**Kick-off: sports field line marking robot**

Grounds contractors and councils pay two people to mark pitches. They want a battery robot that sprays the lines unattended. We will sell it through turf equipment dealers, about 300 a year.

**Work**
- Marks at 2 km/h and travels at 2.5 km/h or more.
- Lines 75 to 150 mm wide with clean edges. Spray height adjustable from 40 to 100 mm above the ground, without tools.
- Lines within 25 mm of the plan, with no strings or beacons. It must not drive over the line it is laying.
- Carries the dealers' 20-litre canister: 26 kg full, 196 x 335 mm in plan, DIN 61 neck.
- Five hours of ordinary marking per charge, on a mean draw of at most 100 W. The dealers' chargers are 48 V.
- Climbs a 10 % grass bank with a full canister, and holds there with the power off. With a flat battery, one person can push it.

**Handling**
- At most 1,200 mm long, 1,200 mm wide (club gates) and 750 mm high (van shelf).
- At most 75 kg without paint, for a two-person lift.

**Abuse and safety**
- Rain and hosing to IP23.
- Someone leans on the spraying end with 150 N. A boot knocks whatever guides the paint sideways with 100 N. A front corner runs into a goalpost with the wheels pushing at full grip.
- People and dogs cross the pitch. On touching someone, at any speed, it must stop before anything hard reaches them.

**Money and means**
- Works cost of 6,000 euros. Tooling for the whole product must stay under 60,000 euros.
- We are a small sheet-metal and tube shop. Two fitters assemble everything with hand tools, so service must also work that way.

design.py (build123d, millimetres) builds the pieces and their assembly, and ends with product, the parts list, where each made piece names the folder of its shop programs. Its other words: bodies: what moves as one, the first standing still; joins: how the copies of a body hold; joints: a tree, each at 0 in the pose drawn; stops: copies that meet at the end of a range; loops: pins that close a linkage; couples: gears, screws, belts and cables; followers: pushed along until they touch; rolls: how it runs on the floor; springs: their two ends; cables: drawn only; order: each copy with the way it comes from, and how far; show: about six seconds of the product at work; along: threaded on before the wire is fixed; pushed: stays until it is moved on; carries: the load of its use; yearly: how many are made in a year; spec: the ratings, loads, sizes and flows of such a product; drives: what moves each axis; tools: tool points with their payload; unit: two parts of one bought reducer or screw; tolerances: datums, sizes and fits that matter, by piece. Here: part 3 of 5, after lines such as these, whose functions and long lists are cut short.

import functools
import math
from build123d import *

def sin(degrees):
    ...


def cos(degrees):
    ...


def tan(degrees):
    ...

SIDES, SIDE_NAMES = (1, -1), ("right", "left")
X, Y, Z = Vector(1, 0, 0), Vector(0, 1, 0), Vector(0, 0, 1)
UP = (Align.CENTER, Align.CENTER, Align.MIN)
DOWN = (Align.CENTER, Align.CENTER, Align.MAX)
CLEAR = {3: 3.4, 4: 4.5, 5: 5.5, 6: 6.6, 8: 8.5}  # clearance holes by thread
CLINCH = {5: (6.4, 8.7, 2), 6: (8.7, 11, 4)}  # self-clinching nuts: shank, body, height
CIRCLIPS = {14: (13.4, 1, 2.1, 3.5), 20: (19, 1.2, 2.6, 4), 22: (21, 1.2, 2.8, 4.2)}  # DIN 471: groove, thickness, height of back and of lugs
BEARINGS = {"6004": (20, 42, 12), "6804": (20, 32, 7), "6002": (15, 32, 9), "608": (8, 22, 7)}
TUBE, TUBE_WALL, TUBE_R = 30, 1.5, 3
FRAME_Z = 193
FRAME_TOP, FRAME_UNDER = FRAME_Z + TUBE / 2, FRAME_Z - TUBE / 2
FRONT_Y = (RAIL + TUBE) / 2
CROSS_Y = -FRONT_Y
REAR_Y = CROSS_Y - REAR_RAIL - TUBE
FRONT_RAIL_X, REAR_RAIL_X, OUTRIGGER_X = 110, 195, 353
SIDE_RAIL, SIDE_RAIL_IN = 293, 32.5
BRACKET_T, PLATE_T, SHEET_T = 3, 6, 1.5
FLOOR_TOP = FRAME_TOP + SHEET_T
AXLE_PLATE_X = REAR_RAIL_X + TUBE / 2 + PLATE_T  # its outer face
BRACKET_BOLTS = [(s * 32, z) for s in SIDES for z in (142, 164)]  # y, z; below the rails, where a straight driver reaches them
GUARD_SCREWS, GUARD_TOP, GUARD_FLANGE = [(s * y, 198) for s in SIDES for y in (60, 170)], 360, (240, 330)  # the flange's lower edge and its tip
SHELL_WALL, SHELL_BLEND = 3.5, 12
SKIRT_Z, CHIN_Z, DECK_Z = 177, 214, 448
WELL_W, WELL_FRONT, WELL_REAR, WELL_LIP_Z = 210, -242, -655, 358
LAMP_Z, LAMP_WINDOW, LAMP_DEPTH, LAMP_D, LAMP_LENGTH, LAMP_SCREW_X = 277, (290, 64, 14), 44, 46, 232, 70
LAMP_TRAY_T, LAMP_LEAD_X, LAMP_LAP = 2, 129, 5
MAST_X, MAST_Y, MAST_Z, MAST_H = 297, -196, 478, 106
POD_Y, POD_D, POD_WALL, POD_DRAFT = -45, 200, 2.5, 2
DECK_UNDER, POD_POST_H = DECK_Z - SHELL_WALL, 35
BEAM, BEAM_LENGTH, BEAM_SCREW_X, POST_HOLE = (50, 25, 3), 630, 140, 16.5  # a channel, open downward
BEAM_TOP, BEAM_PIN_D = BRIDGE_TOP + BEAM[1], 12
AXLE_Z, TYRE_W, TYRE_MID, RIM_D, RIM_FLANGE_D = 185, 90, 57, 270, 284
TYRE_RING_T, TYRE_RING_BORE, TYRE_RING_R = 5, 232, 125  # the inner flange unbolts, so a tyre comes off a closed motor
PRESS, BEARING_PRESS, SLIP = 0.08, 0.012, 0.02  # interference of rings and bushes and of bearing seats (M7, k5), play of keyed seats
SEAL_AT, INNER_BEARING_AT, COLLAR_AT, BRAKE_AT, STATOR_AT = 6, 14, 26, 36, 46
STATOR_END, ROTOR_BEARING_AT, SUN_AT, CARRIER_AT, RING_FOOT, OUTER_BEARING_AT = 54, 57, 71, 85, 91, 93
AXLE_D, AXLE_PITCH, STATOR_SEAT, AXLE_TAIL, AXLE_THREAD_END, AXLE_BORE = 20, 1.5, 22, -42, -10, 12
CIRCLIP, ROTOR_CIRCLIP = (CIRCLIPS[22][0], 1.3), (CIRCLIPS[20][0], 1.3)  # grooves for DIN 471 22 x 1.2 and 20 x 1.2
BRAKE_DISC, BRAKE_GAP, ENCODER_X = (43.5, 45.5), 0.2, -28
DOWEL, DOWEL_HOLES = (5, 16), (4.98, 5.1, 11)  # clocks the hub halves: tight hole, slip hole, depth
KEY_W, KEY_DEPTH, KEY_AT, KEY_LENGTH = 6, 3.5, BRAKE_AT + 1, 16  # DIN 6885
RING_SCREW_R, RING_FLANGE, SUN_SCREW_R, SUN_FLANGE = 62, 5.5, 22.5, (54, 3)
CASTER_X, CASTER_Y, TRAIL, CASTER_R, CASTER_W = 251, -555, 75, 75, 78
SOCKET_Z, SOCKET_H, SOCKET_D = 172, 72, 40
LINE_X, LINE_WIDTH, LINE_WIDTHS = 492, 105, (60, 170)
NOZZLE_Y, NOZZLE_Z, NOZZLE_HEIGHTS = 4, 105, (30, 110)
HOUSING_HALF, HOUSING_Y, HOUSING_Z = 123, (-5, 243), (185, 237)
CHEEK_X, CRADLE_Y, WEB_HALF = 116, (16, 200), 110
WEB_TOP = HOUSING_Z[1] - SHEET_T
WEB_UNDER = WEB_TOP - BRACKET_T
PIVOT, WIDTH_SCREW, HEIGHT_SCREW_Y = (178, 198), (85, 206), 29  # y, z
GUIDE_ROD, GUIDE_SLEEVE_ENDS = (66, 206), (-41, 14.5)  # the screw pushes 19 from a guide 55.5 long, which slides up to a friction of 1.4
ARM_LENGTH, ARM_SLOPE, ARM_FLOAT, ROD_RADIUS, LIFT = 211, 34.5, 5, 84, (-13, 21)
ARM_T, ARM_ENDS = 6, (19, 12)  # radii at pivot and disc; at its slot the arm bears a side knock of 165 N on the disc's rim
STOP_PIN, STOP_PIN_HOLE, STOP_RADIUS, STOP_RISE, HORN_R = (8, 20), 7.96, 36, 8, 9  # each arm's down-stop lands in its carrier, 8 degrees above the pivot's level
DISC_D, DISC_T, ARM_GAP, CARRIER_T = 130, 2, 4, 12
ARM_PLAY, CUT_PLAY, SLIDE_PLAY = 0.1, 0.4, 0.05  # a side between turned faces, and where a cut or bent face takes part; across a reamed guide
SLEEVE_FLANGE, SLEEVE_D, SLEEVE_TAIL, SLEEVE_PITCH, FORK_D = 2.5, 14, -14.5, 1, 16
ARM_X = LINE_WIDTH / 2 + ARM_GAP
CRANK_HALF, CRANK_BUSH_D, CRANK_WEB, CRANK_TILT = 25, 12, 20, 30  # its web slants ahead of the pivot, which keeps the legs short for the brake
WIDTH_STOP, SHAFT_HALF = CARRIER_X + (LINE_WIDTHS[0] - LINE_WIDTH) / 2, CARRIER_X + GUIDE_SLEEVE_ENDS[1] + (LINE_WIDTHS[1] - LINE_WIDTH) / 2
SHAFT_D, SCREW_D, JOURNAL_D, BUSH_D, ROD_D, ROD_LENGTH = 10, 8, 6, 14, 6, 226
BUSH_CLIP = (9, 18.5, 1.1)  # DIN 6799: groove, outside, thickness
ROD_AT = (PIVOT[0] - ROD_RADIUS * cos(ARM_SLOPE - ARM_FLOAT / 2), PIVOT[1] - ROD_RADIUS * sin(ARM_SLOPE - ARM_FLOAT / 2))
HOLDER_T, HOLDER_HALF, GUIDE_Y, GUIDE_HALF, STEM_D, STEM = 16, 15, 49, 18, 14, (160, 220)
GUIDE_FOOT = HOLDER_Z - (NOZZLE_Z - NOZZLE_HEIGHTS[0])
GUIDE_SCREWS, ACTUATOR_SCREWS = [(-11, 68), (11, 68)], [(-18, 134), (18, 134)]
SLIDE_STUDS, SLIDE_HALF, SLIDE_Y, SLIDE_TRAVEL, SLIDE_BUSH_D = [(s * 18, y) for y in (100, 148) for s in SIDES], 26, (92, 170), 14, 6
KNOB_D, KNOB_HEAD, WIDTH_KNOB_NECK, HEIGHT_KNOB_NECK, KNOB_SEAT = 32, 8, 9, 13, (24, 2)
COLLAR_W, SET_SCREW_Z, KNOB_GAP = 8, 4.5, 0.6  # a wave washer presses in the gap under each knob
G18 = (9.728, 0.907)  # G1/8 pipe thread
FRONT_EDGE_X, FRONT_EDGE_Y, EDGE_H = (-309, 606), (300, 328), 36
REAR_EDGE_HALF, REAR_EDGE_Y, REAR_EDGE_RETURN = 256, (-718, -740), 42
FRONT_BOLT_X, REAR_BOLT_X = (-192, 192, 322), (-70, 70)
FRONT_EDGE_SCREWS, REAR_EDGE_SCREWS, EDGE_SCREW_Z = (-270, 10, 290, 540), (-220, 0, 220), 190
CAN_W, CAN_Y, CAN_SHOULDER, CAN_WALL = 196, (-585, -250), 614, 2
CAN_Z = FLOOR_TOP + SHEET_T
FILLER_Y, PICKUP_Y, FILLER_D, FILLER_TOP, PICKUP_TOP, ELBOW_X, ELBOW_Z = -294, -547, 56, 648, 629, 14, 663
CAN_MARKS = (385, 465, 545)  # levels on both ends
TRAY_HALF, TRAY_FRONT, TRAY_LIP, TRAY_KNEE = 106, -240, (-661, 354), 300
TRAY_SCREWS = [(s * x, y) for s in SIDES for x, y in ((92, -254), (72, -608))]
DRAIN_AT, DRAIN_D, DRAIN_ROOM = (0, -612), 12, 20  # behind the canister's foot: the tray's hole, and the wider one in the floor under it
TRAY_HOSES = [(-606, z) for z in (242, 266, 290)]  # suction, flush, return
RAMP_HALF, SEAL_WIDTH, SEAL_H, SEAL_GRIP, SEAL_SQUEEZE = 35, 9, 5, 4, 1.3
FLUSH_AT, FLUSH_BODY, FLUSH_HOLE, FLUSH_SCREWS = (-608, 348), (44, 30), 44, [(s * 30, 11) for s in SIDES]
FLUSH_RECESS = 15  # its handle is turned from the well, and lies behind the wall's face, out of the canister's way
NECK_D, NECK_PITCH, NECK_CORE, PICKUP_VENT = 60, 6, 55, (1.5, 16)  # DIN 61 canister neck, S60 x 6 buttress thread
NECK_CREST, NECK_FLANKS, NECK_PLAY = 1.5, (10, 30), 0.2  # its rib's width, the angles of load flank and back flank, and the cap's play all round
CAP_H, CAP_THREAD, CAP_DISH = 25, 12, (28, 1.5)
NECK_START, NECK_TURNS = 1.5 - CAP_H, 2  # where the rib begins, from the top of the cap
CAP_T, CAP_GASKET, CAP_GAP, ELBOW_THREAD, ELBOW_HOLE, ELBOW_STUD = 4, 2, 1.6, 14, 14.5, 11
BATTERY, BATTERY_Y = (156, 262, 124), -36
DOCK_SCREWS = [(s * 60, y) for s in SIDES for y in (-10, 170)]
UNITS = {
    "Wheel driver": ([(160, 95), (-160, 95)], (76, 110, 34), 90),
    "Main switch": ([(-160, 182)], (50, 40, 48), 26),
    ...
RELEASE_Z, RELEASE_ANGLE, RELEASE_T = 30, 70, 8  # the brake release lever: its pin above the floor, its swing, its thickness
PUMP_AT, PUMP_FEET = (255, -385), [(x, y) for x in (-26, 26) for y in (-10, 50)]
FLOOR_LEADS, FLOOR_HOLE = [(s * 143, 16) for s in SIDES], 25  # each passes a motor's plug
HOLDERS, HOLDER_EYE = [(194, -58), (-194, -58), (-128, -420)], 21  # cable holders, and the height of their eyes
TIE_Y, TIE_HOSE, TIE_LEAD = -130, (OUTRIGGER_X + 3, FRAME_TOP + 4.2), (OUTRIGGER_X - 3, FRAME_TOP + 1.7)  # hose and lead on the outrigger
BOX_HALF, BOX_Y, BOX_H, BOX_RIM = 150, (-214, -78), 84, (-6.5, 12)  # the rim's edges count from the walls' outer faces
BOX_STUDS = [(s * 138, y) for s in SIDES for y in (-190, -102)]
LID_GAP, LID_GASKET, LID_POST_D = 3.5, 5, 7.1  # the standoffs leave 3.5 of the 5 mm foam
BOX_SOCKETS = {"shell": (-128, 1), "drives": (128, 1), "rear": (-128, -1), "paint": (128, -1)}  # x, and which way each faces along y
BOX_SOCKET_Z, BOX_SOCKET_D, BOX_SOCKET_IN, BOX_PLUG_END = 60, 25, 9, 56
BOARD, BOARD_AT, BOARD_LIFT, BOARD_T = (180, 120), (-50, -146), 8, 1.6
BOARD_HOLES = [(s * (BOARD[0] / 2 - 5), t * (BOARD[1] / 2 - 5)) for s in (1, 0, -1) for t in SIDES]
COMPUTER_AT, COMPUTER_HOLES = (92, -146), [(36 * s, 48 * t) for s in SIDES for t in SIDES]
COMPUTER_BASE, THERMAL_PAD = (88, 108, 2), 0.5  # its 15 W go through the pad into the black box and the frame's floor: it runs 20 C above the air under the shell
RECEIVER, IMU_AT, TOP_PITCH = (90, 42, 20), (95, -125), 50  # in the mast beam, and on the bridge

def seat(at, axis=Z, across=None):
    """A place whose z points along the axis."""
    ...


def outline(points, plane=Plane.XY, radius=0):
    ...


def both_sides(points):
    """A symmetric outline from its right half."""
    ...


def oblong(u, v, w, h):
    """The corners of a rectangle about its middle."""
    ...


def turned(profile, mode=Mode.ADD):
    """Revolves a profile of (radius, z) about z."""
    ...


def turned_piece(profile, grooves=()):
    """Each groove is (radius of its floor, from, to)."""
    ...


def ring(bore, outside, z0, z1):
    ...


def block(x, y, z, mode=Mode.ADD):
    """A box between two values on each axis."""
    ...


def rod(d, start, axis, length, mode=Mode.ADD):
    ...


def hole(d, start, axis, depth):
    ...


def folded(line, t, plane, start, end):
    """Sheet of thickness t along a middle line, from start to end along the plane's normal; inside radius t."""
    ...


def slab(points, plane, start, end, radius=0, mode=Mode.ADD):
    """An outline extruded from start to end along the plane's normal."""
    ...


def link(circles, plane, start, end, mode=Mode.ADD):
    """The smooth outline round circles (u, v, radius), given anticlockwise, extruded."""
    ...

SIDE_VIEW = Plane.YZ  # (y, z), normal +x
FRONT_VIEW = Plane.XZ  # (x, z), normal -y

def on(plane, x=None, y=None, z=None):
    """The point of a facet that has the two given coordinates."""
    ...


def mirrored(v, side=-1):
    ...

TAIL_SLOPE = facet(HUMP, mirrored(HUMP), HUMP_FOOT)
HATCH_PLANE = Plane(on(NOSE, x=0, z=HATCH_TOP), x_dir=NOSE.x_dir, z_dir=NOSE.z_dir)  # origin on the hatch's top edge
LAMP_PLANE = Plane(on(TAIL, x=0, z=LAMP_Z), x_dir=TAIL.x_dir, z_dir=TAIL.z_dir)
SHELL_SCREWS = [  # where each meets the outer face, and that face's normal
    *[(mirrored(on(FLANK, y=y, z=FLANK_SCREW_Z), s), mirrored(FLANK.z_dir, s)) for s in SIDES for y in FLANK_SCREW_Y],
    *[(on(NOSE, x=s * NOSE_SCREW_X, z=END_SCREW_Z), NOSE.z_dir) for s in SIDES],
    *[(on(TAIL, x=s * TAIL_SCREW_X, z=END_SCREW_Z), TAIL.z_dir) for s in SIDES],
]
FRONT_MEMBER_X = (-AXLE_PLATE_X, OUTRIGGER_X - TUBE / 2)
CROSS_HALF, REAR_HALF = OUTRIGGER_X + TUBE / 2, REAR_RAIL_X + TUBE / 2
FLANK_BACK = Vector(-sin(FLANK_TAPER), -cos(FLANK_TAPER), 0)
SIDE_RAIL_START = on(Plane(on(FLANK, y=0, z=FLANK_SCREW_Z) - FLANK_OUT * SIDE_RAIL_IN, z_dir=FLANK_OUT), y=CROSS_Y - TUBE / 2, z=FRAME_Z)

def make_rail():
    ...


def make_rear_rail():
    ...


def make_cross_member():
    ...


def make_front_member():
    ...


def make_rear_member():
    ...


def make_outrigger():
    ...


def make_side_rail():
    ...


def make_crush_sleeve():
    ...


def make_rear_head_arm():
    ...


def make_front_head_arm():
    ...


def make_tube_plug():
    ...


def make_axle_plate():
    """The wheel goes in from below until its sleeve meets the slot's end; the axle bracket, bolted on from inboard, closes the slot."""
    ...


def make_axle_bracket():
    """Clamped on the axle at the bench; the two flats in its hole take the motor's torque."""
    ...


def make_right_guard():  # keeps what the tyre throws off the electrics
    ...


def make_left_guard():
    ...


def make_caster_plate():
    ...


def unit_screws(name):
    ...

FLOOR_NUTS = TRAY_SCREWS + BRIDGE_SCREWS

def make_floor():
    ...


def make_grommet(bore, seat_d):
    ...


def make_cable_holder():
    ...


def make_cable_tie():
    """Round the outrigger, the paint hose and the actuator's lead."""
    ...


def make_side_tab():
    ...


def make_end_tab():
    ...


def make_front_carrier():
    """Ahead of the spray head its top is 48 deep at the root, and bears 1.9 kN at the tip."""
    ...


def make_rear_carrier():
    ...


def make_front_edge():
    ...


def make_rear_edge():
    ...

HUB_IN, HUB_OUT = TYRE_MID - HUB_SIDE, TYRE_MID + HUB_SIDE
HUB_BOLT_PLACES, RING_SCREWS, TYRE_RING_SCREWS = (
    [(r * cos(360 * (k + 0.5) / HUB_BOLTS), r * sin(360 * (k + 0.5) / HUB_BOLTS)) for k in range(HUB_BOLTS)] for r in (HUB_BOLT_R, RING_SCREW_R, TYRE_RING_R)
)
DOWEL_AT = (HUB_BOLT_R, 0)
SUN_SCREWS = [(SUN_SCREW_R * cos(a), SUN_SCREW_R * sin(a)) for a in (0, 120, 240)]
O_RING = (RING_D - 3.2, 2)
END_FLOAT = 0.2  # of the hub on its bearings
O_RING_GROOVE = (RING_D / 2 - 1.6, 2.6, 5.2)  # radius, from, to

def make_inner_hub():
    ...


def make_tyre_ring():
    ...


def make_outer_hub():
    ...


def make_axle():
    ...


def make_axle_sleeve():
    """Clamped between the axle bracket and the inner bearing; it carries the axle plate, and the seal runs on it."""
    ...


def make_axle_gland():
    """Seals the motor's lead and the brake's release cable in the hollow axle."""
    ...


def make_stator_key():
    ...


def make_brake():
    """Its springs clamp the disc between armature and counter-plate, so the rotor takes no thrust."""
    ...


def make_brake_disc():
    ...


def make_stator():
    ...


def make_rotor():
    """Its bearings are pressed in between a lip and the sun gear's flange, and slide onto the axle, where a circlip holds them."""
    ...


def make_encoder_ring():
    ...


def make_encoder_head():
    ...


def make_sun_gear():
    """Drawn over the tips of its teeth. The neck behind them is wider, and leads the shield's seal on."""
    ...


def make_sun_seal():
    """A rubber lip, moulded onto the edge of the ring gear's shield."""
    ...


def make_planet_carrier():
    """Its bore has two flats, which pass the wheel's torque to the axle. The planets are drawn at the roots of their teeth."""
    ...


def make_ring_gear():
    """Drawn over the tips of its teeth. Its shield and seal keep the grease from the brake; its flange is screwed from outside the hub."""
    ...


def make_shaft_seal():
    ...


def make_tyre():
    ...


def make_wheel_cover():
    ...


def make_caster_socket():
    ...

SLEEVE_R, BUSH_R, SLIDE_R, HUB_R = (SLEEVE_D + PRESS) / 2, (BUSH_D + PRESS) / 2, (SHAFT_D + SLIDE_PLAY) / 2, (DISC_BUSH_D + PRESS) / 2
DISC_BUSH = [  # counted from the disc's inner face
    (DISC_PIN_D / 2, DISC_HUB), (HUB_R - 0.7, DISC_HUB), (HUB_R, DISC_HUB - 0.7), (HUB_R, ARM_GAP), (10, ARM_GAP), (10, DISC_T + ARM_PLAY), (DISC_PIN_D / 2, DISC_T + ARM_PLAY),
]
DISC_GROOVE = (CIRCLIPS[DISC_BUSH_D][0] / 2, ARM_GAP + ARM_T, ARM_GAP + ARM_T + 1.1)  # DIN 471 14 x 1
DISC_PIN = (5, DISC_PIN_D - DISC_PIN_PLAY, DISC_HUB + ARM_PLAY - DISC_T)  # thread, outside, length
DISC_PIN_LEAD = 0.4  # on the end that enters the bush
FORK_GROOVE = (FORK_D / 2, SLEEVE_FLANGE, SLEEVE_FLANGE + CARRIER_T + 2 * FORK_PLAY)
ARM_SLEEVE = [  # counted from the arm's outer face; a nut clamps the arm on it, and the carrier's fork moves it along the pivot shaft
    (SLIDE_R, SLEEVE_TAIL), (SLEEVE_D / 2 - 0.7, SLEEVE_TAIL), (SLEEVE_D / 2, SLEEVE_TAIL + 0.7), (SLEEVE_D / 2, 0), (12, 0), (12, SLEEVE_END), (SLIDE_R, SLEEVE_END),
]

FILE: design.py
GUIDE_SLEEVE = [  # counted from the carrier's inner face; knurled where it is pressed in
    (SLIDE_R, GUIDE_SLEEVE_ENDS[0]), (6.2, GUIDE_SLEEVE_ENDS[0]), (6.7, GUIDE_SLEEVE_ENDS[0] + 0.5), (6.7, -1), (SLEEVE_R, 0), (SLEEVE_R, CARRIER_T),
    (9, CARRIER_T), (9, GUIDE_SLEEVE_ENDS[1]), (SLIDE_R, GUIDE_SLEEVE_ENDS[1]),
]
SHAFT_BUSH = [
    (JOURNAL_D / 2 + 0.05, SHAFT_HALF), (BUSH_D / 2 - 0.4, SHAFT_HALF), (BUSH_R, SHAFT_HALF + 0.8), (BUSH_R, CHEEK_X + BRACKET_T),
    (9, CHEEK_X + BRACKET_T), (9, CHEEK_X + BRACKET_T + 2), (JOURNAL_D / 2 + 0.05, CHEEK_X + BRACKET_T + 2),
]
BUSH_GROOVE = (BUSH_CLIP[0] / 2, CHEEK_X - BUSH_CLIP[2] - 0.25, CHEEK_X - 0.2)  # radius, from, to
SHOULDER_AT = SHAFT_HALF - CUT_PLAY
SHAFT_END = [(SHAFT_D / 2, SHOULDER_AT - 0.3), (SHAFT_D / 2 - 0.3, SHOULDER_AT), (JOURNAL_D / 2, SHOULDER_AT), (JOURNAL_D / 2, CHEEK_X + 3.5), (JOURNAL_D / 2 - 0.5, CHEEK_X + 4), (0, CHEEK_X + 4)]
PIVOT_SHAFT = [*[(r, -z) for r, z in reversed(SHAFT_END)], *SHAFT_END]
KNOB_X, KNOB_Z, KNOB_BORE = HOUSING_HALF + KNOB_GAP, HOUSING_Z[1] + KNOB_SEAT[1] + KNOB_GAP, 12
STOP_R, RELIEF = 5.5, (3.2, 3)  # the width screw's plain middle stops both carriers; radius and width of the reliefs beside it
WIDTH_SCREW_ENDS = [
    [(STOP_R, WIDTH_STOP), (SCREW_D / 2, WIDTH_STOP), (SCREW_D / 2, SHOULDER_AT - 0.3), (SCREW_D / 2 - 0.3, SHOULDER_AT), SHAFT_END[2], (JOURNAL_D / 2, end - 0.5), (JOURNAL_D / 2 - 0.5, end), (0, end)]
    for end in (KNOB_X + KNOB_BORE - 2, CHEEK_X + 4)
]
HEIGHT_SCREW = [
    (0, GUIDE_FOOT - 5), (2.5, GUIDE_FOOT - 5), (3, GUIDE_FOOT - 4.5), (3, GUIDE_FOOT + CUT_PLAY), (4, GUIDE_FOOT + CUT_PLAY), (4, WEB_UNDER - 0.1),
    (3, WEB_UNDER - 0.1), (3, KNOB_Z + KNOB_BORE - 2.5), (2.5, KNOB_Z + KNOB_BORE - 2), (0, KNOB_Z + KNOB_BORE - 2),
]
NOZZLE_STEM = [
    (G18[0] / 2, STEM[0]), (STEM_D / 2 - 0.55, STEM[0]), (STEM_D / 2 - 0.05, STEM[0] + 0.5), (STEM_D / 2 - 0.05, STEM[1] - 0.5), (STEM_D / 2 - 0.55, STEM[1]), (G18[0] / 2, STEM[1]),
    (G18[0] / 2, STEM[1] - 9), (4.4, STEM[1] - 9), (4.4, STEM[0] + 9), (G18[0] / 2, STEM[0] + 9),
]


def make_disc_bush():  # long enough to keep the disc upright
    return turned_piece(DISC_BUSH, [DISC_GROOVE])


def make_disc_pin():
    thread_d, outside, length = DISC_PIN
    with BuildPart() as part:
        ring(thread_d, outside, 0, length)
        chamfer(part.edges().group_by(Axis.Z)[-1].sort_by(SortBy.RADIUS)[-1], DISC_PIN_LEAD)
    return part.part


def make_arm_sleeve():
    return turned_piece(ARM_SLEEVE, [FORK_GROOVE])


def make_guide_sleeve():
    return turned_piece(GUIDE_SLEEVE)


def make_crank_bush():
    seat_r = (CRANK_BUSH_D + 2 * SLIP) / 2
    return turned_piece([(SLIDE_R, -1), (9, -1), (9, 0), (seat_r, 0), (seat_r, BRACKET_T), (SLIDE_R, BRACKET_T)])


def make_shaft_bush():
    return turned_piece(SHAFT_BUSH, [BUSH_GROOVE])


def make_pivot_shaft():
    return turned_piece(PIVOT_SHAFT)


def make_height_screw():
    return turned_piece(HEIGHT_SCREW)


def make_nozzle_stem():  # G1/8 at both ends
    return turned_piece(NOZZLE_STEM)


def make_lift_rod():
    with BuildPart() as part:
        rod(ROD_D, (-ROD_LENGTH / 2, 0, 0), X, ROD_LENGTH)
        chamfer(part.edges().filter_by(GeomType.CIRCLE), 0.5)
    return part.part


def make_width_screw():  # M8, left-handed toward the knob and right-handed toward the wheel
    outer, inner = WIDTH_SCREW_ENDS
    return turned_piece([*[(r, -z) for r, z in reversed(inner)], *outer], [(RELIEF[0], s * WIDTH_STOP, s * (WIDTH_STOP + RELIEF[1])) for s in SIDES])


def make_arm_carrier():  # one is tapped right-handed, the other left-handed; the open fork takes no moment, and the notch's floor is the arm's down-stop
    (y, z), half, top, room = PIVOT, (FORK_D + CUT_PLAY) / 2, CARRIER_T / 2, 1.5
    stop_pin = lambda angle: Vector(y - STOP_RADIUS * cos(angle), z + STOP_RADIUS * sin(angle))
    low, high = stop_pin(STOP_RISE) + Vector(sin(STOP_RISE), cos(STOP_RISE)) * room, stop_pin(STOP_RISE + LIFT[1] - LIFT[0])
    with BuildPart() as part:
        link([(*GUIDE_ROD, 12), (y - STOP_RADIUS, z - 7, 13), (*PIVOT, 17)], Plane.XY, -top, top)
        link([(low.X, low.Y, STOP_PIN[0] / 2 + room), (high.X, high.Y, STOP_PIN[0])], Plane.XY, -top, top, Mode.SUBTRACT)
        for d, at in ((SLEEVE_D, GUIDE_ROD), (SCREW_D, WIDTH_SCREW), (2 * half, PIVOT)):
            hole(d, (*at, -top), Z, CARRIER_T)
        block((y, y + 20), (z - half, z + half), (-top, top), Mode.SUBTRACT)
        block((y + 6, y + 20), (z - 20, z + 20), (-top, top), Mode.SUBTRACT)
    return part.part


def make_nozzle_holder():
    """Its two ears slide on the guide's edges, so that it can't turn with the screw."""
    with BuildPart() as part:
        notch = GUIDE_HALF + CUT_PLAY
        slab(both_sides([(HOLDER_HALF, NOZZLE_Y - 10.5), (HOLDER_HALF, 22), (notch + 6, 38), (notch + 6, GUIDE_Y + 8), (notch, GUIDE_Y + 8), (notch, GUIDE_Y - 3.5)]), Plane.XY, 0, HOLDER_T, 2.5)
        hole(STEM_D, (0, NOZZLE_Y, 0), Z, HOLDER_T)
        hole(8, (0, HEIGHT_SCREW_Y, 0), Z, HOLDER_T)
        hole(4, (0, NOZZLE_Y, SET_SCREW_Z), X, HOLDER_HALF)
    return part.part


def knob_profile(neck):
    r, top = KNOB_D / 2, neck + KNOB_HEAD
    return [(3.025, 0), (7.5, 0), (8, 0.5), (8, neck), (r - 1, neck), (r, neck + 1), (r, top - 1), (r - 1, top), (0, top), (0, KNOB_BORE + 1.8), (3.025, KNOB_BORE)]


def knob(neck):
    with BuildPart() as part:
        turned(knob_profile(neck))
        hole(4, (0, 0, SET_SCREW_Z), X, 8)
    return part.part


def make_width_knob():
    return knob(WIDTH_KNOB_NECK)


def make_height_knob():
    return knob(HEIGHT_KNOB_NECK)


def make_nozzle_body():
    """Stands on the tip's face; the anti-drip diaphragm's cap points to the rear."""
    top = STEM[0] - NOZZLE_Z
    with BuildPart() as part:
        turned([(2, 12), (8, 12), (8, top), (G18[0] / 2, top), (G18[0] / 2, top + 7), (2, top + 7)])
        rod(15, (0, -5, 40), -Y, 12)
        rod(28, (0, -17, 40), -Y, 14)
        chamfer(part.edges().filter_by(GeomType.CIRCLE).sort_by(Axis.Y)[0], 4)
    return part.part


def make_nozzle_cap():
    with BuildPart() as part:
        turned([(0.5, 0), (4, 0), (5, 3), (9, 4), (12, 10), (12, 24), (8, 24), (8, 12), (0.5, 12)])
        for s in SIDES:
            block((s * 11, s * 17), (-1.5, 1.5), (8, 22))
    return part.part


def make_push_fitting():
    with BuildPart() as part:
        turned([(2.5, -7), (G18[0] / 2, -7), (G18[0] / 2, 0), (6.5, 0), (6.5, 11), (5, 11), (5, 12), (6.5, 12), (6.5, 13.5), (4.1, 13.5), (4.1, 2), (2.5, 2)])
    return part.part


# ---------------------------------------------------------------- paint supply

TRAY_BACK = LAMP_PLANE.offset(-SHELL_WALL - LAMP_DEPTH - LAMP_TRAY_T)  # the tray's rear wall carries the lamp
TRAY_TOP = DECK_UNDER - SEAL_H + SEAL_SQUEEZE  # the shell squeezes the seal on the walls' top edge
TAIL_UNDER = TAIL_SLOPE.offset(-SHELL_WALL)


def tray_back(z, inset=0):
    return on(TRAY_BACK.offset(-inset), x=0, z=z).Y, z


def tray_top(rear, rise=0):
    """The side walls' top edge, from the front to a place under the tail."""
    knee = on(TAIL_UNDER, x=0, z=DECK_UNDER).Y
    return [(TRAY_FRONT, TRAY_TOP + rise), (knee, TRAY_TOP + rise), (rear, on(TAIL_UNDER, x=0, y=rear).Z + TRAY_TOP - DECK_UNDER + rise)]


def make_canister_tray():
    t, front, floor = SHEET_T, TRAY_FRONT - SHEET_T / 2, FLOOR_TOP + SHEET_T / 2
    with BuildPart() as part:
        folded([TRAY_LIP, tray_back(TRAY_KNEE, t / 2), tray_back(floor, t / 2), (front, floor), (front, TRAY_TOP)], t, SIDE_VIEW, -TRAY_HALF, TRAY_HALF)
        for d, x, y in [*[(CLEAR[5], *p) for p in TRAY_SCREWS], (DRAIN_D, *DRAIN_AT)]:
            hole(d, (x, y, FLOOR_TOP), Z, t)
        for s in SIDES:
            hole(CLEAR[4], TRAY_BACK.origin + X * s * LAMP_SCREW_X, -TRAY_BACK.z_dir, t)
    return part.part


def make_tray_side():
    lip_y, lip_z = TRAY_LIP
    with BuildPart() as part:
        slab([tray_back(FLOOR_TOP), (TRAY_FRONT, FLOOR_TOP), *tray_top(lip_y), (lip_y, lip_z - 3), tray_back(TRAY_KNEE)], Plane.XY, 0, SHEET_T, 2)
    return part.part


def make_valve_side():  # the tray's right side, which passes the hoses and carries the flush valve
    y, z = FLUSH_AT
    with BuildPart() as part:
        add(make_tray_side())
        for d, places in ((14, TRAY_HOSES), (FLUSH_HOLE, [FLUSH_AT]), (5, [(y + u, z + v) for u, v in FLUSH_SCREWS])):
            with Locations(*places):
                Hole(d / 2)
    return part.part


def make_canister_stop():  # a ramp from the well's rear lip, down which the canister slides to its place
    lip, knee = Vector(TRAY_LIP), Vector(tray_back(TRAY_KNEE, SHEET_T / 2))
    down, upright = (knee - lip).normalized(), CAN_Y[0] - 1 - SHEET_T / 2
    start = lip + Vector(-down.Y, down.X) * SHEET_T + down * 4
    with BuildPart() as part:
        folded([(start.X, start.Y), (upright, start.Y + (upright - start.X) * down.Y / down.X), (upright, CAN_Z)], SHEET_T, SIDE_VIEW, -RAMP_HALF, RAMP_HALF)
    return part.part


def make_well_seal():  # keeps the rain that runs off the deck inside the tray
    inner, outer, rear = WELL_W / 2, WELL_W / 2 + SEAL_WIDTH, WELL_REAR + 5
    with BuildPart() as part:
        for s in SIDES:
            slab([*tray_top(rear, SEAL_H), *reversed(tray_top(rear, -SEAL_GRIP))], SIDE_VIEW, *sorted((s * inner, s * outer)))
        block((-outer, outer), (WELL_FRONT, WELL_FRONT + SEAL_WIDTH), (TRAY_TOP - SEAL_GRIP, TRAY_TOP + SEAL_H))
        for s in SIDES:
            slab([*tray_top(rear - 1), *reversed(tray_top(rear - 1, -10))], SIDE_VIEW, *sorted((s * TRAY_HALF, s * (TRAY_HALF + SHEET_T))), mode=Mode.SUBTRACT)
        block((-TRAY_HALF, TRAY_HALF), (TRAY_FRONT - SHEET_T, TRAY_FRONT), (TRAY_TOP - 10, TRAY_TOP), Mode.SUBTRACT)
    return part.part


def flush_flange(t):
    (right, left), round_part = [(*at, 8) for at in FLUSH_SCREWS], (0, 0, FLUSH_HOLE / 2 + 5)
    link([round_part, right, round_part, left], Plane.XY, 0, t)
    for u, v in FLUSH_SCREWS:
        hole(CLEAR[5], (u, v, 0), Z, t)


def make_valve_spacer():  # its bore is the recess for the flush valve's handle
    with BuildPart() as part:
        flush_flange(FLUSH_RECESS)
        hole(FLUSH_HOLE, (0, 0, 0), Z, FLUSH_RECESS)
    return part.part


def make_flush_valve():  # the inlet faces forward, return and flush port outward
    w, h = FLUSH_BODY
    with BuildPart() as part:
        flush_flange(4)
        slab(oblong(0, 0, w, w), Plane.XY, 0, h, 3)
        rod(14, (w / 2, -13, 18), X, 8)
        for s in SIDES:
            rod(14, (s * 10, 0, h), Z, 8)
        rod(12, (0, 0, 0), -Z, 6)
        block((-4, 4), (-14, 14), (-16, -6))
    return part.part


def buttress(r, crest, foot, start, turns, mode=Mode.ADD):
    """Turns of the neck's thread, from the radius foot out to a crest at r; the load flank faces down."""
    load, back = (tan(angle) * (r - foot) for angle in NECK_FLANKS)
    with BuildLine(mode=Mode.PRIVATE) as path:
        Helix(NECK_PITCH, NECK_PITCH, r)
    turn = sweep(outline([(foot, -load), (r, 0), (r, crest), (foot, crest + back)], Plane.XZ), path.line, is_frenet=True, mode=Mode.PRIVATE)
    for k in range(turns):
        add(Location(Vector(start) + Z * k * NECK_PITCH) * turn, mode=mode)


def canister_body(inset):
    (rear, front), half, top = CAN_Y, CAN_W / 2 - inset, CAN_SHOULDER - inset
    rear, front = rear + inset, front - inset
    with BuildPart() as part:
        slab(both_sides([(half - 28, rear), (half, rear + 28), (half, front - 28), (half - 28, front)]), Plane.XY, CAN_Z + inset, top, 14)
        slab([(rear - 1, 150), (front + 1, 150), (front + 1, top - 32), (front - 18, top + 1), (rear + 96, top + 1), (rear + 78, top - 13), (rear + 12, top - 22), (rear - 1, top - 48)], SIDE_VIEW, -110, 110, 10, Mode.INTERSECT)
        slab(both_sides([(half + 1, 150), (half + 1, top - 36), (half - 22, top + 2)]), FRONT_VIEW, 200, 650, 12, Mode.INTERSECT)
        for d, y, z in ((FILLER_D, FILLER_Y, FILLER_TOP), (NECK_CORE - 1, PICKUP_Y, PICKUP_TOP - CAP_GAP)):
            rod(d - 3 * inset, (0, y, top - 50), Z, z - CAP_T - top + 50)
    return part.part


def make_canister():
    with BuildPart() as part:
        add(canister_body(0))
        with BuildPart():  # handle
            slab([(-507, CAN_SHOULDER - 14), (-480, CAN_SHOULDER - 4), (-336, CAN_SHOULDER - 4), (-350, 642), (-420, 642), (-432, 646), (-486, 644)], SIDE_VIEW, -70, 70, 2)
            slab(both_sides([(72, 600), (26, 648)]), FRONT_VIEW, 300, 520, 3, Mode.INTERSECT)
            slab([(-470, CAN_SHOULDER - 1), (-374, CAN_SHOULDER - 1), (-380, 630), (-462, 630)], SIDE_VIEW, -80, 80, 6, Mode.SUBTRACT)
        add(canister_body(CAN_WALL), mode=Mode.SUBTRACT)
        for s in SIDES:  # stiffening flutes
            with BuildSketch(SIDE_VIEW.offset(s * CAN_W / 2)):
                with Locations(*[(y, 405) for y in (-525, -455, -380, -310)]):
                    SlotOverall(300, 20, rotation=90)
            extrude(amount=0.8, both=True, mode=Mode.SUBTRACT)
        for y in CAN_Y:
            with BuildSketch(FRONT_VIEW.offset(-y)):
                with Locations(*[(s * 48, 405) for s in SIDES]):
                    SlotOverall(300, 14, rotation=90)
                for z in CAN_MARKS:
                    with Locations((0, z)):
                        SlotOverall(56 if z == CAN_MARKS[-1] else 36, 3)
            extrude(amount=0.8, both=True, mode=Mode.SUBTRACT)
        buttress(NECK_D / 2, NECK_CREST, NECK_CORE / 2 - 1, (0, PICKUP_Y, PICKUP_TOP + NECK_START), NECK_TURNS)
    return part.part


def make_filler_cap():
    with BuildPart() as part:
        turned([(FILLER_D / 2, -32), (36, -32), (36, -28), (33, -26), (31, -3), (28, 0), (0, 0), (0, -CAP_T), (FILLER_D / 2, -CAP_T)])
        slab(both_sides([(27, -1), (22, 4)]), FRONT_VIEW, -5, 5)  # grip
        with Locations((0, 0, -16)), PolarLocations(32, 12):
            Box(3, 2.5, 20)
    return part.part


CAP_CORE, CAP_MAJOR, CAP_GROOVE = NECK_CORE / 2 + NECK_PLAY, NECK_D / 2 + NECK_PLAY, NECK_CREST + 2 * NECK_PLAY
CAP_RELIEF = CAP_MAJOR + 0.2
PICKUP_CAP = [
    (CAP_RELIEF, -CAP_H), (33.5, -CAP_H), (34, 0.5 - CAP_H), (34, -9), (37, -9), (37, CAP_DISH[1] - 1), (36, CAP_DISH[1]), (CAP_DISH[0] + 1, CAP_DISH[1]), (CAP_DISH[0], 0),
    (0, 0), (0, -CAP_T), (CAP_RELIEF, -CAP_T), (CAP_RELIEF, CAP_THREAD - CAP_H), (CAP_CORE, CAP_THREAD - CAP_H), (CAP_CORE, 2 - CAP_H),
]
TUBE_TOP = PICKUP_TOP - ELBOW_STUD + 15


def make_pickup_cap():
    with BuildPart() as part:
        turned(PICKUP_CAP)
        buttress(CAP_MAJOR, CAP_GROOVE, CAP_CORE - 0.5, Z * (NECK_START - NECK_PITCH), NECK_TURNS + 1, Mode.SUBTRACT)
        for s in SIDES:
            hole(ELBOW_HOLE, (s * ELBOW_X, 0, 0), -Z, CAP_T)
        hole(PICKUP_VENT[0], (0, PICKUP_VENT[1], 0), -Z, CAP_T)
    return part.part


def make_cap_elbow():
    """Bulkhead swivel elbow and shut-off coupling; the hose leaves its end to the rear."""
    z = ELBOW_Z - PICKUP_TOP
    with BuildPart() as part:
        turned([(0, -ELBOW_STUD), (ELBOW_THREAD / 2, -ELBOW_STUD), (ELBOW_THREAD / 2, 0), (9.5, 0), (9.5, 3), (8.5, 3), (8.5, 14), (6, 15), (6, 18), (8, 18), (8, z), (0, z)])
        with Locations((0, 0, z)):
            Sphere(8.6)
        for d, start, length in ((16, 0, 22), (10, 22, 6), (18, 28, 20), (13, 48, 14), (18, 62, 20)):
            rod(d, (0, -start, z), -Y, length)
        hole(8, (0, 0, -ELBOW_STUD), Z, 15)
        hole(8.2, (0, -82, z), Y, 15)
        hole(5, (0, 0, 0), Z, z + 2.5)
        hole(5, (0, 0, z), -Y, 82)
    return part.part


def make_pickup_tube():
    with BuildPart() as part:
        with BuildSketch():
            Circle(4)
            Circle(2.5, mode=Mode.SUBTRACT)
        extrude(amount=CAN_Z + 10 - TUBE_TOP)
    return part.part


def make_return_tube():  # its jet sweeps the canister's floor, under the paint's surface
    foot = CAN_Z + 16 - TUBE_TOP
    with BuildPart() as part:
        rod(8, (0, 0, foot), Z, -foot)
        rod(12, (0, 0, foot - 6), Z, 22)
        rod(10, (0, 0, foot), Y, 12)
        hole(5, (0, 0, foot - 2), Z, 2 - foot)
        hole(3, (0, 0, foot), Y, 12)
    return part.part


def make_strainer():
    with BuildPart() as part:
        rod(36, (-36, 0, 0), X, 62)
        fillet(part.edges().filter_by(GeomType.CIRCLE), 6)
        for x in (-24, -10, 4):
            rod(40, (x, 0, 0), X, 6)
        rod(16, (14, 0, 0), Z, 36)
        rod(16, (26, 0, 0), X, 22)
        rod(17, (40, 0, 6), -Z, 34)
    return part.part


def make_pump():
    with BuildPart() as part:
        for x, y in PUMP_FEET:
            rod(16, (x, y, 0), Z, 12)
            hole(5, (x, y, 0), Z, 10)
        block((-35, 35), (-20, 60), (12, 26))
        rod(50, (0, -35, 48), Y, 110)
        slab(both_sides([(35, 13), (35, 83)]), FRONT_VIEW, 35, 75, 12)
        rod(14, (0, -75, 48), -Y, 12)
        rod(14, (-35, -55, 30), -X, 12)
    return part.part


# ---------------------------------------------------------------- electrics


def make_unit(name):
    """A bought unit that two screws hold to the floor from below."""
    places, (w, length, h), _ = UNITS[name]
    with BuildPart() as part:
        slab(both_sides([(w / 2, -length / 2), (w / 2, length / 2)]), Plane.XY, 0, h, 3)
        if name in ("Wheel driver", "Converter"):
            with Locations((0, 0, h)), GridLocations(9, 1, 7, 1):  # cooling fins
                Box(5, length, 16, mode=Mode.SUBTRACT)
        elif name in ("Diverter valve", "Shut-off valve"):
            rod(32, (0, 0, h), Z, 42)
        elif name == "Release base":  # the lever's slot ends in its two stops
            back, ahead = -RELEASE_T / 2, Vector(0, RELEASE_Z) + Vector(cos(RELEASE_ANGLE), -sin(RELEASE_ANGLE)) * (RELEASE_T / 2)
            mouth = ahead + Vector(sin(RELEASE_ANGLE), cos(RELEASE_ANGLE)) * 40
            slab([(back, h + 20), (back, RELEASE_Z), (ahead.X, ahead.Y), (mouth.X, mouth.Y)], SIDE_VIEW, -8, 8, mode=Mode.SUBTRACT)
            hole(12.4, (-8, 0, RELEASE_Z), X, 16)
            rod(6, (-8, 0, RELEASE_Z), X, 16)
        elif name == "Main switch":
            rod(32, (0, length / 2, h / 2), Y, 8)
            block((-4, 4), (length / 2, length / 2 + 22), (h / 2 - 16, h / 2 + 16))
        if "valve" in name:
            rod(14, (0, -length / 2 - 8, 18), Y, length + 16)
        for x, y in unit_screws(name)[:2]:
            hole(5, (x - places[0][0], y - places[0][1], 0), Z, 10)
    return part.part


def make_release_lever():
    """Pulled forward past centre, it draws both brakes off by their cables, and opens the stop circuit."""
    with BuildPart() as part:
        rod(12, (-7.8, 0, 0), X, 15.6)
        block((-7.8, 7.8), (-RELEASE_T / 2, RELEASE_T / 2), (0, 50))
        rod(14, (-14, 0, 50), X, 28)
        hole(6.1, (-8, 0, 0), X, 16)
    return part.part


DOCK_H = 10


def make_battery_dock():
    half, rear = BATTERY[0] / 2, BATTERY_Y
    with BuildPart() as part:
        slab(both_sides([(half + 8, 0), (half + 8, DOCK_H + 14), (half - 4, DOCK_H + 14), (half - 4, DOCK_H + 8), (half + 0.3, DOCK_H + 8), (half + 0.3, DOCK_H)]), FRONT_VIEW, -rear - BATTERY[1] + 43, -rear)
        block((-half - 8, half + 8), (rear - 22, rear), (0, 60))
        block((-20, 20), (rear, rear + 10), (32, 46))  # blind-mate plug
        for x, y in DOCK_SCREWS:
            hole(5, (x, y, 0), Z, DOCK_H - 0.5)
    return part.part


def make_battery():
    (w, length, h), rear = BATTERY, BATTERY_Y
    with BuildPart() as part:
        slab(both_sides([(w / 2, DOCK_H), (w / 2, DOCK_H + h)]), FRONT_VIEW, -rear - length + 22, -rear, 5)
        for s in SIDES:
            block((s * (w / 2 - 4.3), s * w), (rear, rear + length), (DOCK_H + 7.7, DOCK_H + 14.3), Mode.SUBTRACT)
        block((-20.2, 20.2), (rear, rear + 11), (31.8, 46.2), Mode.SUBTRACT)
        front = rear + length - 22
        slab(both_sides([(55, front - 8), (55, front + 22)]), Plane.XY, 70, 90, 8)  # handle
        slab(both_sides([(45, front), (45, front + 14)]), Plane.XY, 70, 90, 3, Mode.SUBTRACT)
        block((-12, 12), (front, front + 4), (30, 46))  # release button
    return part.part


BOX_MID = sum(BOX_Y) / 2
BOX_POSTS = [(BOARD_AT[0] + x, BOARD_AT[1] + y) for x, y in BOARD_HOLES]
COMPUTER_STUDS = [(COMPUTER_AT[0] + x, COMPUTER_AT[1] + y) for x, y in COMPUTER_HOLES]
RIM_TOP = BOX_H + SHEET_T
LID_POSTS = [
    *[(x, y + s * BOX_RIM[1] / 2) for s, y in zip(SIDES, reversed(BOX_Y)) for x in (-150, -50, 50, 150)], *[(s * (BOX_HALF + BOX_RIM[1] / 2), BOX_MID) for s in SIDES],
]
BOX_SOCKET_AT = {name: Vector(x, BOX_Y[way > 0], BOX_SOCKET_Z) for name, (x, way) in BOX_SOCKETS.items()}


def box_plan(grow, z0, z1, radius, mode=Mode.ADD):
    slab(oblong(0, BOX_MID, 2 * (BOX_HALF + grow), BOX_Y[1] - BOX_Y[0] + 2 * grow), Plane.XY, z0, z1, radius, mode)


def make_electronics_box():
    """Floor, front and rear; ends and rim are welded on all round."""
    t, (rear, front) = SHEET_T, BOX_Y
    with BuildPart() as part:
        folded([(rear + t / 2, BOX_H), (rear + t / 2, t / 2), (front - t / 2, t / 2), (front - t / 2, BOX_H)], t, SIDE_VIEW, t - BOX_HALF, BOX_HALF - t)
        for d, places in ((5, BOX_STUDS), (4.2, BOX_POSTS), (3, COMPUTER_STUDS)):
            for x, y in places:
                hole(d, (x, y, 0), Z, t)
        for name, (_, way) in BOX_SOCKETS.items():
            hole(BOX_SOCKET_D + CUT_PLAY, BOX_SOCKET_AT[name], Y * -way, t)
    return part.part


def make_box_end():
    with BuildPart() as part:
        slab(oblong(BOX_MID, BOX_H / 2, BOX_Y[1] - BOX_Y[0], BOX_H), Plane.XY, 0, SHEET_T)
    return part.part


def make_box_rim():
    with BuildPart() as part:
        box_plan(BOX_RIM[1], 0, SHEET_T, 6)
        box_plan(BOX_RIM[0], 0, SHEET_T, 2, Mode.SUBTRACT)
        with Locations(*LID_POSTS):
            Hole(LID_POST_D / 2)
    return part.part


def make_lid_gasket():
    with BuildPart() as part:
        box_plan(1.5, 0, LID_GASKET, 6)
        box_plan(BOX_RIM[0] + 0.5, 0, LID_GASKET, 2, Mode.SUBTRACT)
    return part.part


def make_electronics_lid():
    with BuildPart() as part:
        box_plan(BOX_RIM[1], 0, SHEET_T, 6)
        with Locations(*LID_POSTS):
            Hole(CLEAR[4] / 2)
    return part.part


def make_box_socket():
    """Its flange seals on the wall with an O-ring."""
    return turned_piece([(0, -BOX_SOCKET_IN), (BOX_SOCKET_D / 2, -BOX_SOCKET_IN), (BOX_SOCKET_D / 2, 0), (15, 0), (15, 4), (11.5, 4), (11.5, 18), (0, 18)])


def make_harness_plug():
    return turned_piece([(0, 18), (11.5, 18), (11.5, 7), (13.5, 7), (13.5, 26), (12, 26), (12, 44), (9, 48), (9, BOX_PLUG_END), (0, BOX_PLUG_END)])


def make_control_board():
    with BuildPart() as part:
        with BuildSketch():
            Rectangle(*BOARD)
            with Locations(*BOARD_HOLES):
                Circle(1.6, mode=Mode.SUBTRACT)
        extrude(amount=BOARD_T)
    return part.part


def computer_base(t):
    slab(oblong(0, 0, *COMPUTER_BASE[:2]), Plane.XY, 0, t, 3)
    for x, y in COMPUTER_HOLES:
        hole(CLEAR[3], (x, y, 0), Z, t)


def make_thermal_pad():
    with BuildPart() as part:
        computer_base(THERMAL_PAD)
    return part.part


def make_computer():
    w, _, t = COMPUTER_BASE
    with BuildPart() as part:
        computer_base(t)
        slab(oblong(0, 0, w, 84), Plane.XY, t, 38, 3)
        with Locations((0, 0, 38)), GridLocations(9, 1, 9, 1):  # cooling fins
            Box(5, 90, 20, mode=Mode.SUBTRACT)
    return part.part


def make_module(w, length, h):
    with BuildPart() as part:
        slab(both_sides([(w / 2, -length / 2), (w / 2, length / 2)]), Plane.XY, 0, h, 3)
        for s in SIDES:
            hole(4, (s * TOP_PITCH / 2, 0, 0), Z, 8)
    return part.part


# ---------------------------------------------------------------- standard parts


def screw(d, length, head="button"):
    """ISO 7380 button head, ISO 4762 cap, ISO 4017 hexagon or pan-head tapping screw."""
    r, h = {"button": ({3: 5.7, 4: 7.6, 5: 9.5, 6: 10.5}.get(d, 0) / 2, 0.55 * d), "cap": ({5: 8.5, 6: 10}.get(d, 0) / 2, d), "hex": (6.5, 5.3), "pan": (3.95, 3.3)}[head]
    with BuildPart() as part:
        Cylinder(d / 2, length, align=DOWN)
        if head == "hex":
            with BuildSketch():
                RegularPolygon(r, 6, major_radius=False)
            extrude(amount=h)
        else:
            turned([(0, 0), (r, 0), (r, 0.9 * h), (0.9 * r, h), (0, h)] if head == "cap" else [(0, 0), (r, 0), (r, 0.15 * h), (0.85 * r, 0.5 * h), (0.45 * r, h), (0, h)])
            with BuildSketch(Plane.XY.offset(h)):
                RegularPolygon(0.3 * d, 6, major_radius=False)
            extrude(amount=-0.55 * h, mode=Mode.SUBTRACT)
    return part.part


def sunk_screw(d, length):
    """ISO 10642."""
    with BuildPart() as part:
        turned([(0, -length), (d / 2, -length), (d / 2, -0.62 * d), (1.12 * d, 0), (0, 0)])
        with BuildSketch():
            RegularPolygon(d / 3, 6, major_radius=False)
        extrude(amount=-0.4 * d, mode=Mode.SUBTRACT)
    return part.part


def clip(groove, outside, t, mouth):
    """A retaining ring, open toward +x."""
    with BuildPart() as part:
        ring(groove, outside, 0, t)
        block((0, outside), (-mouth / 2, mouth / 2), (0, t), Mode.SUBTRACT)
    return part.part


def circlip(size):
    """DIN 471, in its groove; the lugs lie toward +x."""
    groove, t, back, lug = CIRCLIPS[size]
    with BuildPart() as part:
        ring(groove, groove + 2 * lug, 0, t)
        block((0, groove), (-lug - 1.5, lug + 1.5), (0, t), Mode.INTERSECT)
        add(clip(groove, groove + 2 * back, t, 3))
        block((0, groove), (-1.5, 1.5), (0, t), Mode.SUBTRACT)
        for s in SIDES:
            hole(lug / 2, ((groove + lug) / 2 - 0.6, s * (lug + 3) / 2, 0), Z, t)
    return part.part


def nut(d, across, height, collar=0):
    with BuildPart() as part:
        with BuildSketch():
            RegularPolygon(across / 2, 6, major_radius=False)
        extrude(amount=height)
        if collar:
            Cylinder(0.47 * across, collar, align=UP)
        hole(d, (0, 0, 0), Z, height + collar)
    return part.part


def washer(bore, outside, z0, z1):
    with BuildPart() as part:
        ring(bore, outside, z0, z1)
    return part.part


def clinch_nut(d):
    shank, body, height = CLINCH[d]
    return turned_piece([(d / 2, -0.9), (shank / 2, -0.9), (shank / 2, 0), (body / 2, 0), (body / 2, height), (d / 2, height)])


def inner_ring(size):
    bore, outside, width = BEARINGS[size]
    return washer(bore, bore + 0.32 * (outside - bore), 0, width)


def outer_ring(size):
    bore, outside, width = BEARINGS[size]
    return washer(bore + 0.32 * (outside - bore) + 0.6, outside, 0, width)


def shaft_collar(bore):
    """With an M4 set screw."""
    with BuildPart() as part:
        ring(bore, 2 * bore, 0, COLLAR_W)
        hole(4, (0, 0, COLLAR_W / 2), X, bore)
    return part.part


def pin(d, z0, z1):
    with BuildPart() as part:
        rod(d, (0, 0, z0), Z, z1 - z0)
    return part.part


def o_ring(bore, cord):
    with BuildPart() as part:
        Torus((bore + cord) / 2, cord / 2)
    return part.part


# ---------------------------------------------------------------- places

HOME = Location()

WHEELS = [seat((s * AXLE_PLATE_X, 0, AXLE_Z), X * s, Y * s) for s in SIDES]
CASTERS = [Location((s * CASTER_X, CASTER_Y, 0)) for s in SIDES]
CASTER_WHEELS = [[c * seat((0, -TRAIL, CASTER_R), X * s, Y * s) for s in SIDES] for c in CASTERS]  # each rim half's place
RIMS = [rim for pair in CASTER_WHEELS for rim in pair]
HEAD = Location((LINE_X, 0, 0))
POD = Location((0, POD_Y, DECK_Z))
HATCH = Location(HATCH_PLANE)
LAMP_TRAY = Location(LAMP_PLANE.offset(-SHELL_WALL)) * seat((0, 0, 0), -Z, X)
LAMP = LAMP_TRAY * Location((0, 0, LAMP_DEPTH - LAMP_D / 2 - 1))
BOX = Location((0, 0, FLOOR_TOP))
BOX_SOCKET_PLACES = [BOX * seat(BOX_SOCKET_AT[name], Y * way, X) for name, (_, way) in BOX_SOCKETS.items()]
FLUSH = seat((TRAY_HALF + SHEET_T + FLUSH_RECESS, *FLUSH_AT), X, Y)
RELEASE_AT = (*UNITS["Release base"][0][0], FLOOR_TOP + RELEASE_Z)
ANTENNAS = [Location((s * MAST_X, MAST_Y, MAST_Z + MAST_H)) for s in SIDES]
BEAM_UNDER = BEAM_TOP - BEAM[2]
ARM_WAY = Vector(0, -cos(ARM_SLOPE), -sin(ARM_SLOPE))
ARMS = [HEAD * seat((s * (ARM_X + ARM_T / 2), *PIVOT), X, ARM_WAY) for s in SIDES]
CRADLE_STUDS = [*[(x, y, WEB_UNDER) for x, y in ACTUATOR_SCREWS], *[(x, y, WEB_TOP) for x, y in GUIDE_SCREWS + SLIDE_STUDS]]
TAB_FACES = [(at - out * SHELL_WALL, out) for at, out in SHELL_SCREWS]
TABS = [seat(at, Z, (out.X, out.Y, 0)) for at, out in TAB_FACES]
FRAME_BOLTS = [*[(x, FRONT_Y) for x in FRONT_BOLT_X], *[(x, REAR_Y) for x in REAR_BOLT_X]]
OPEN_ENDS = [
    ((FRONT_MEMBER_X[0], FRONT_Y, FRAME_Z), -X), ((OUTRIGGER_X, FRONT_Y + TUBE / 2, FRAME_Z), Y),
    *[((s * CROSS_HALF, CROSS_Y, FRAME_Z), X * s) for s in SIDES], *[((s * REAR_HALF, REAR_Y, FRAME_Z), X * s) for s in SIDES],
    *[(mirrored(SIDE_RAIL_START + FLANK_BACK * SIDE_RAIL, s), mirrored(FLANK_BACK, s)) for s in SIDES],
]


def up(z):
    return Location((0, 0, z))


def sideways(side, x, at):
    """In the spray head: on the axis through (y, z), x from the line's middle, pointing outward."""
    return HEAD * seat((side * x, *at), X * side, Y)


def lying(at, way=X):
    """For a tube that lies along the given way."""
    return seat(at, Z, way)


BUSHES = [sideways(s, 0, at) for at in (PIVOT, WIDTH_SCREW, GUIDE_ROD) for s in SIDES]
COLLARS = [HEAD * seat((s * (CRANK_HALF - BRACKET_T - COLLAR_W - room), *at), X * s, -Z) for at, room in ((PIVOT, 1.1), (ROD_AT, 0)) for s in SIDES]

if __name__ == "__main__":
    def each(shape, places):
        return [place * shape for place in places]

    def in_wheels(shape, place=HOME):
        return [wheel * place * shape for wheel in WHEELS]

    def in_casters(shape, *places):
        return [caster * place * shape for caster in CASTERS for place in places or [HOME]]

    def on_floor(name):
        return each(make_unit(name), [Location((x, y, FLOOR_TOP)) for x, y in UNITS[name][0]])

    lock_nut_4, lock_nut_5, lock_nut_6, washer_6, set_screw = nut(4, 7, 3.2, 5), nut(5, 8, 4.7, 6.2), nut(6, 10, 5.2, 7), washer(6.4, 12, 0, 1.6), pin(4, -5, 0)
    assembly = Compound(children=[
        lying((0, CROSS_Y, FRAME_Z)) * make_cross_member(),  # Cross member-1
        lying((sum(FRONT_MEMBER_X) / 2, FRONT_Y, FRAME_Z)) * make_front_member(),  # Front member-1
        lying((0, REAR_Y, FRAME_Z)) * make_rear_member(),  # Rear member-1
        *each(make_rail(), [lying((s * FRONT_RAIL_X, 0, FRAME_Z), Y) for s in SIDES]),  # Rail
        *each(make_rear_rail(), [lying((s * REAR_RAIL_X, (CROSS_Y + REAR_Y) / 2, FRAME_Z), Y) for s in SIDES]),  # Rear rail
        lying((OUTRIGGER_X, TUBE / 2, FRAME_Z), Y) * make_outrigger(),  # Outrigger-1
        *each(make_side_rail(), [seat(mirrored(SIDE_RAIL_START, s), Z * -s, mirrored(FLANK_BACK, s)) for s in SIDES]),  # Side rail
        *each(make_axle_plate(), [seat((x, 0, 0), X, Y) for x in (AXLE_PLATE_X - PLATE_T, -AXLE_PLATE_X)]),  # Axle plate
        *each(make_caster_plate(), [seat((0, 0, FRAME_TOP + PLATE_T / 2), Z * s, X * s) for s in SIDES]),  # Caster plate
        *in_casters(make_caster_socket(), up(SOCKET_Z)),  # Caster socket
        up(FRAME_TOP) * make_floor(),  # Floor-1
        HEAD * make_rear_head_arm(),  # Rear head arm-1
        HEAD * make_front_head_arm(),  # Front head arm-1
        *each(make_crush_sleeve(), [seat((x, y, FRAME_Z), X, Z) for x, y in FRAME_BOLTS]),  # Crush sleeve
        *each(make_side_tab(), TABS[:4]),  # Side tab
        *each(make_end_tab(), TABS[4:]),  # End tab
        *each(clinch_nut(6), [seat(at - out * BRACKET_T, -out) for at, out in TAB_FACES]),  # Tab nut
        *each(clinch_nut(5), [seat((x, y, FRAME_TOP), -Z) for x, y in FLOOR_NUTS]),  # Floor nut
        *each(make_tube_plug(), [seat(at, out, Z) for at, out in OPEN_ENDS]),  # Tube plug
        *each(make_grommet(14, FLOOR_HOLE), [Location((x, y, FRAME_TOP)) for x, y in FLOOR_LEADS]),  # Floor grommet
        *each(make_cable_holder(), [Location((x, y, FLOOR_TOP)) for x, y in HOLDERS]),  # Cable holder
        Location((0, TIE_Y, 0)) * make_cable_tie(),  # Cable tie-1
        HOME * make_right_guard(),  # Right guard-1
        HOME * make_left_guard(),  # Left guard-1
        *each(screw(5, 8), [seat((s * (AXLE_PLATE_X + SHEET_T), y, z), X * s) for s in SIDES for y, z in GUARD_SCREWS]),  # Guard screw
        HOME * make_front_carrier(),  # Front carrier-1
        HOME * make_rear_carrier(),  # Rear carrier-1
        HOME * make_front_edge(),  # Front safety edge-1
        HOME * make_rear_edge(),  # Rear safety edge-1
        *each(screw(5, 10), [seat((x, y - s * BRACKET_T, EDGE_SCREW_Z), Y * -s) for s, y, row in ((1, FRONT_EDGE_Y[0], FRONT_EDGE_SCREWS), (-1, REAR_EDGE_Y[0], REAR_EDGE_SCREWS)) for x in row]),  # Edge screw
        *each(screw(6, 45, "cap"), [Location((x, y, FRAME_TOP + BRACKET_T)) for x, y in FRAME_BOLTS]),  # Frame bolt
        *each(washer_6, [seat((x, y, FRAME_UNDER), -Z) for x, y in FRAME_BOLTS]),  # Frame washer
        *each(lock_nut_6, [seat((x, y, FRAME_UNDER - 1.6), -Z) for x, y in FRAME_BOLTS]),  # Frame nut

        *in_wheels(make_axle()),  # Axle
        *in_wheels(make_axle_sleeve()),  # Axle sleeve
        *in_wheels(make_axle_gland(), up(AXLE_TAIL)),  # Axle gland
        *in_wheels(make_axle_bracket(), up(-2 * PLATE_T)),  # Axle bracket
        *each(screw(6, 12, "cap"), [w * seat((y, z - AXLE_Z, -2 * PLATE_T), -Z) for w in WHEELS for y, z in BRACKET_BOLTS]),  # Bracket bolt
        *in_wheels(washer(21, 37, 0, 3), up(-2 * PLATE_T - 3)),  # Axle washer
        *in_wheels(nut(AXLE_D, 30, 18, 24), seat((0, 0, -2 * PLATE_T - 3), -Z)),  # Axle nut
        *in_wheels(make_stator_key(), seat((STATOR_SEAT / 2 - KEY_DEPTH, 0, KEY_AT + KEY_LENGTH / 2), X, Z)),  # Stator key
        *in_wheels(circlip(22), up(STATOR_END)),  # Stator circlip
        *in_wheels(circlip(20), up(SUN_AT + ROTOR_CIRCLIP[1] - CIRCLIPS[20][1])),  # Rotor circlip
        *in_wheels(make_brake()),  # Brake
        *in_wheels(make_brake_disc()),  # Brake disc
        *in_wheels(make_stator()),  # Stator
        *in_wheels(make_rotor()),  # Rotor
        *in_wheels(make_encoder_head()),  # Encoder head
        *in_wheels(make_encoder_ring()),  # Encoder ring
        *each(screw(3, 6), [w * Location((ENCODER_X, s * 8, STATOR_END + 1.5)) for w in WHEELS for s in SIDES]),  # Encoder screw
        *each(inner_ring("6804"), [w * up(ROTOR_BEARING_AT + k * 7) for w in WHEELS for k in (0, 1)]),  # Rotor bearing inner
        *each(outer_ring("6804"), [w * up(ROTOR_BEARING_AT + k * 7) for w in WHEELS for k in (0, 1)]),  # Rotor bearing outer
        *in_wheels(make_sun_gear()),  # Sun gear
        *each(sunk_screw(3, 6), [w * Location((x, y, SUN_AT + SUN_FLANGE[1])) for w in WHEELS for x, y in SUN_SCREWS]),  # Sun screw
        *in_wheels(make_planet_carrier()),  # Planet carrier
        *in_wheels(make_ring_gear()),  # Ring gear
        *in_wheels(make_sun_seal()),  # Sun seal
        *each(sunk_screw(4, 16), [w * Location((x, y, HUB_OUT)) for w in WHEELS for x, y in RING_SCREWS]),  # Ring screw
        *in_wheels(inner_ring("6004"), up(INNER_BEARING_AT)),  # Hub bearing inner
        *in_wheels(outer_ring("6004"), up(INNER_BEARING_AT)),  # Hub bearing outer
        *in_wheels(inner_ring("6002"), up(OUTER_BEARING_AT + END_FLOAT)),  # End bearing inner
        *in_wheels(outer_ring("6002"), up(OUTER_BEARING_AT + END_FLOAT)),  # End bearing outer
        *in_wheels(make_shaft_seal(), up(SEAL_AT)),  # Shaft seal
        *in_wheels(make_inner_hub(), up(TYRE_MID)),  # Inner hub
        *in_wheels(make_outer_hub(), seat((0, 0, TYRE_MID), -Z, X)),  # Outer hub
        *in_wheels(o_ring(*O_RING), up(TYRE_MID + sum(O_RING_GROOVE[1:]) / 2)),  # Hub O-ring
        *in_wheels(pin(DOWEL[0], 0, DOWEL[1]), Location((*DOWEL_AT, TYRE_MID - DOWEL[1] / 2))),  # Hub dowel
        *each(screw(5, 50, "cap"), [w * seat((x, y, HUB_IN + TYRE_RING_T), -Z) for w in WHEELS for x, y in HUB_BOLT_PLACES]),  # Hub screw
        *in_wheels(make_tyre(), up(TYRE_MID)),  # Tyre
        *in_wheels(make_tyre_ring(), seat((0, 0, HUB_IN), -Z, X)),  # Tyre ring
        *each(sunk_screw(5, 16), [w * seat((x, y, HUB_IN), -Z) for w in WHEELS for x, y in TYRE_RING_SCREWS]),  # Tyre ring screw
        *in_wheels(make_wheel_cover(), up(HUB_OUT)),  # Wheel cover
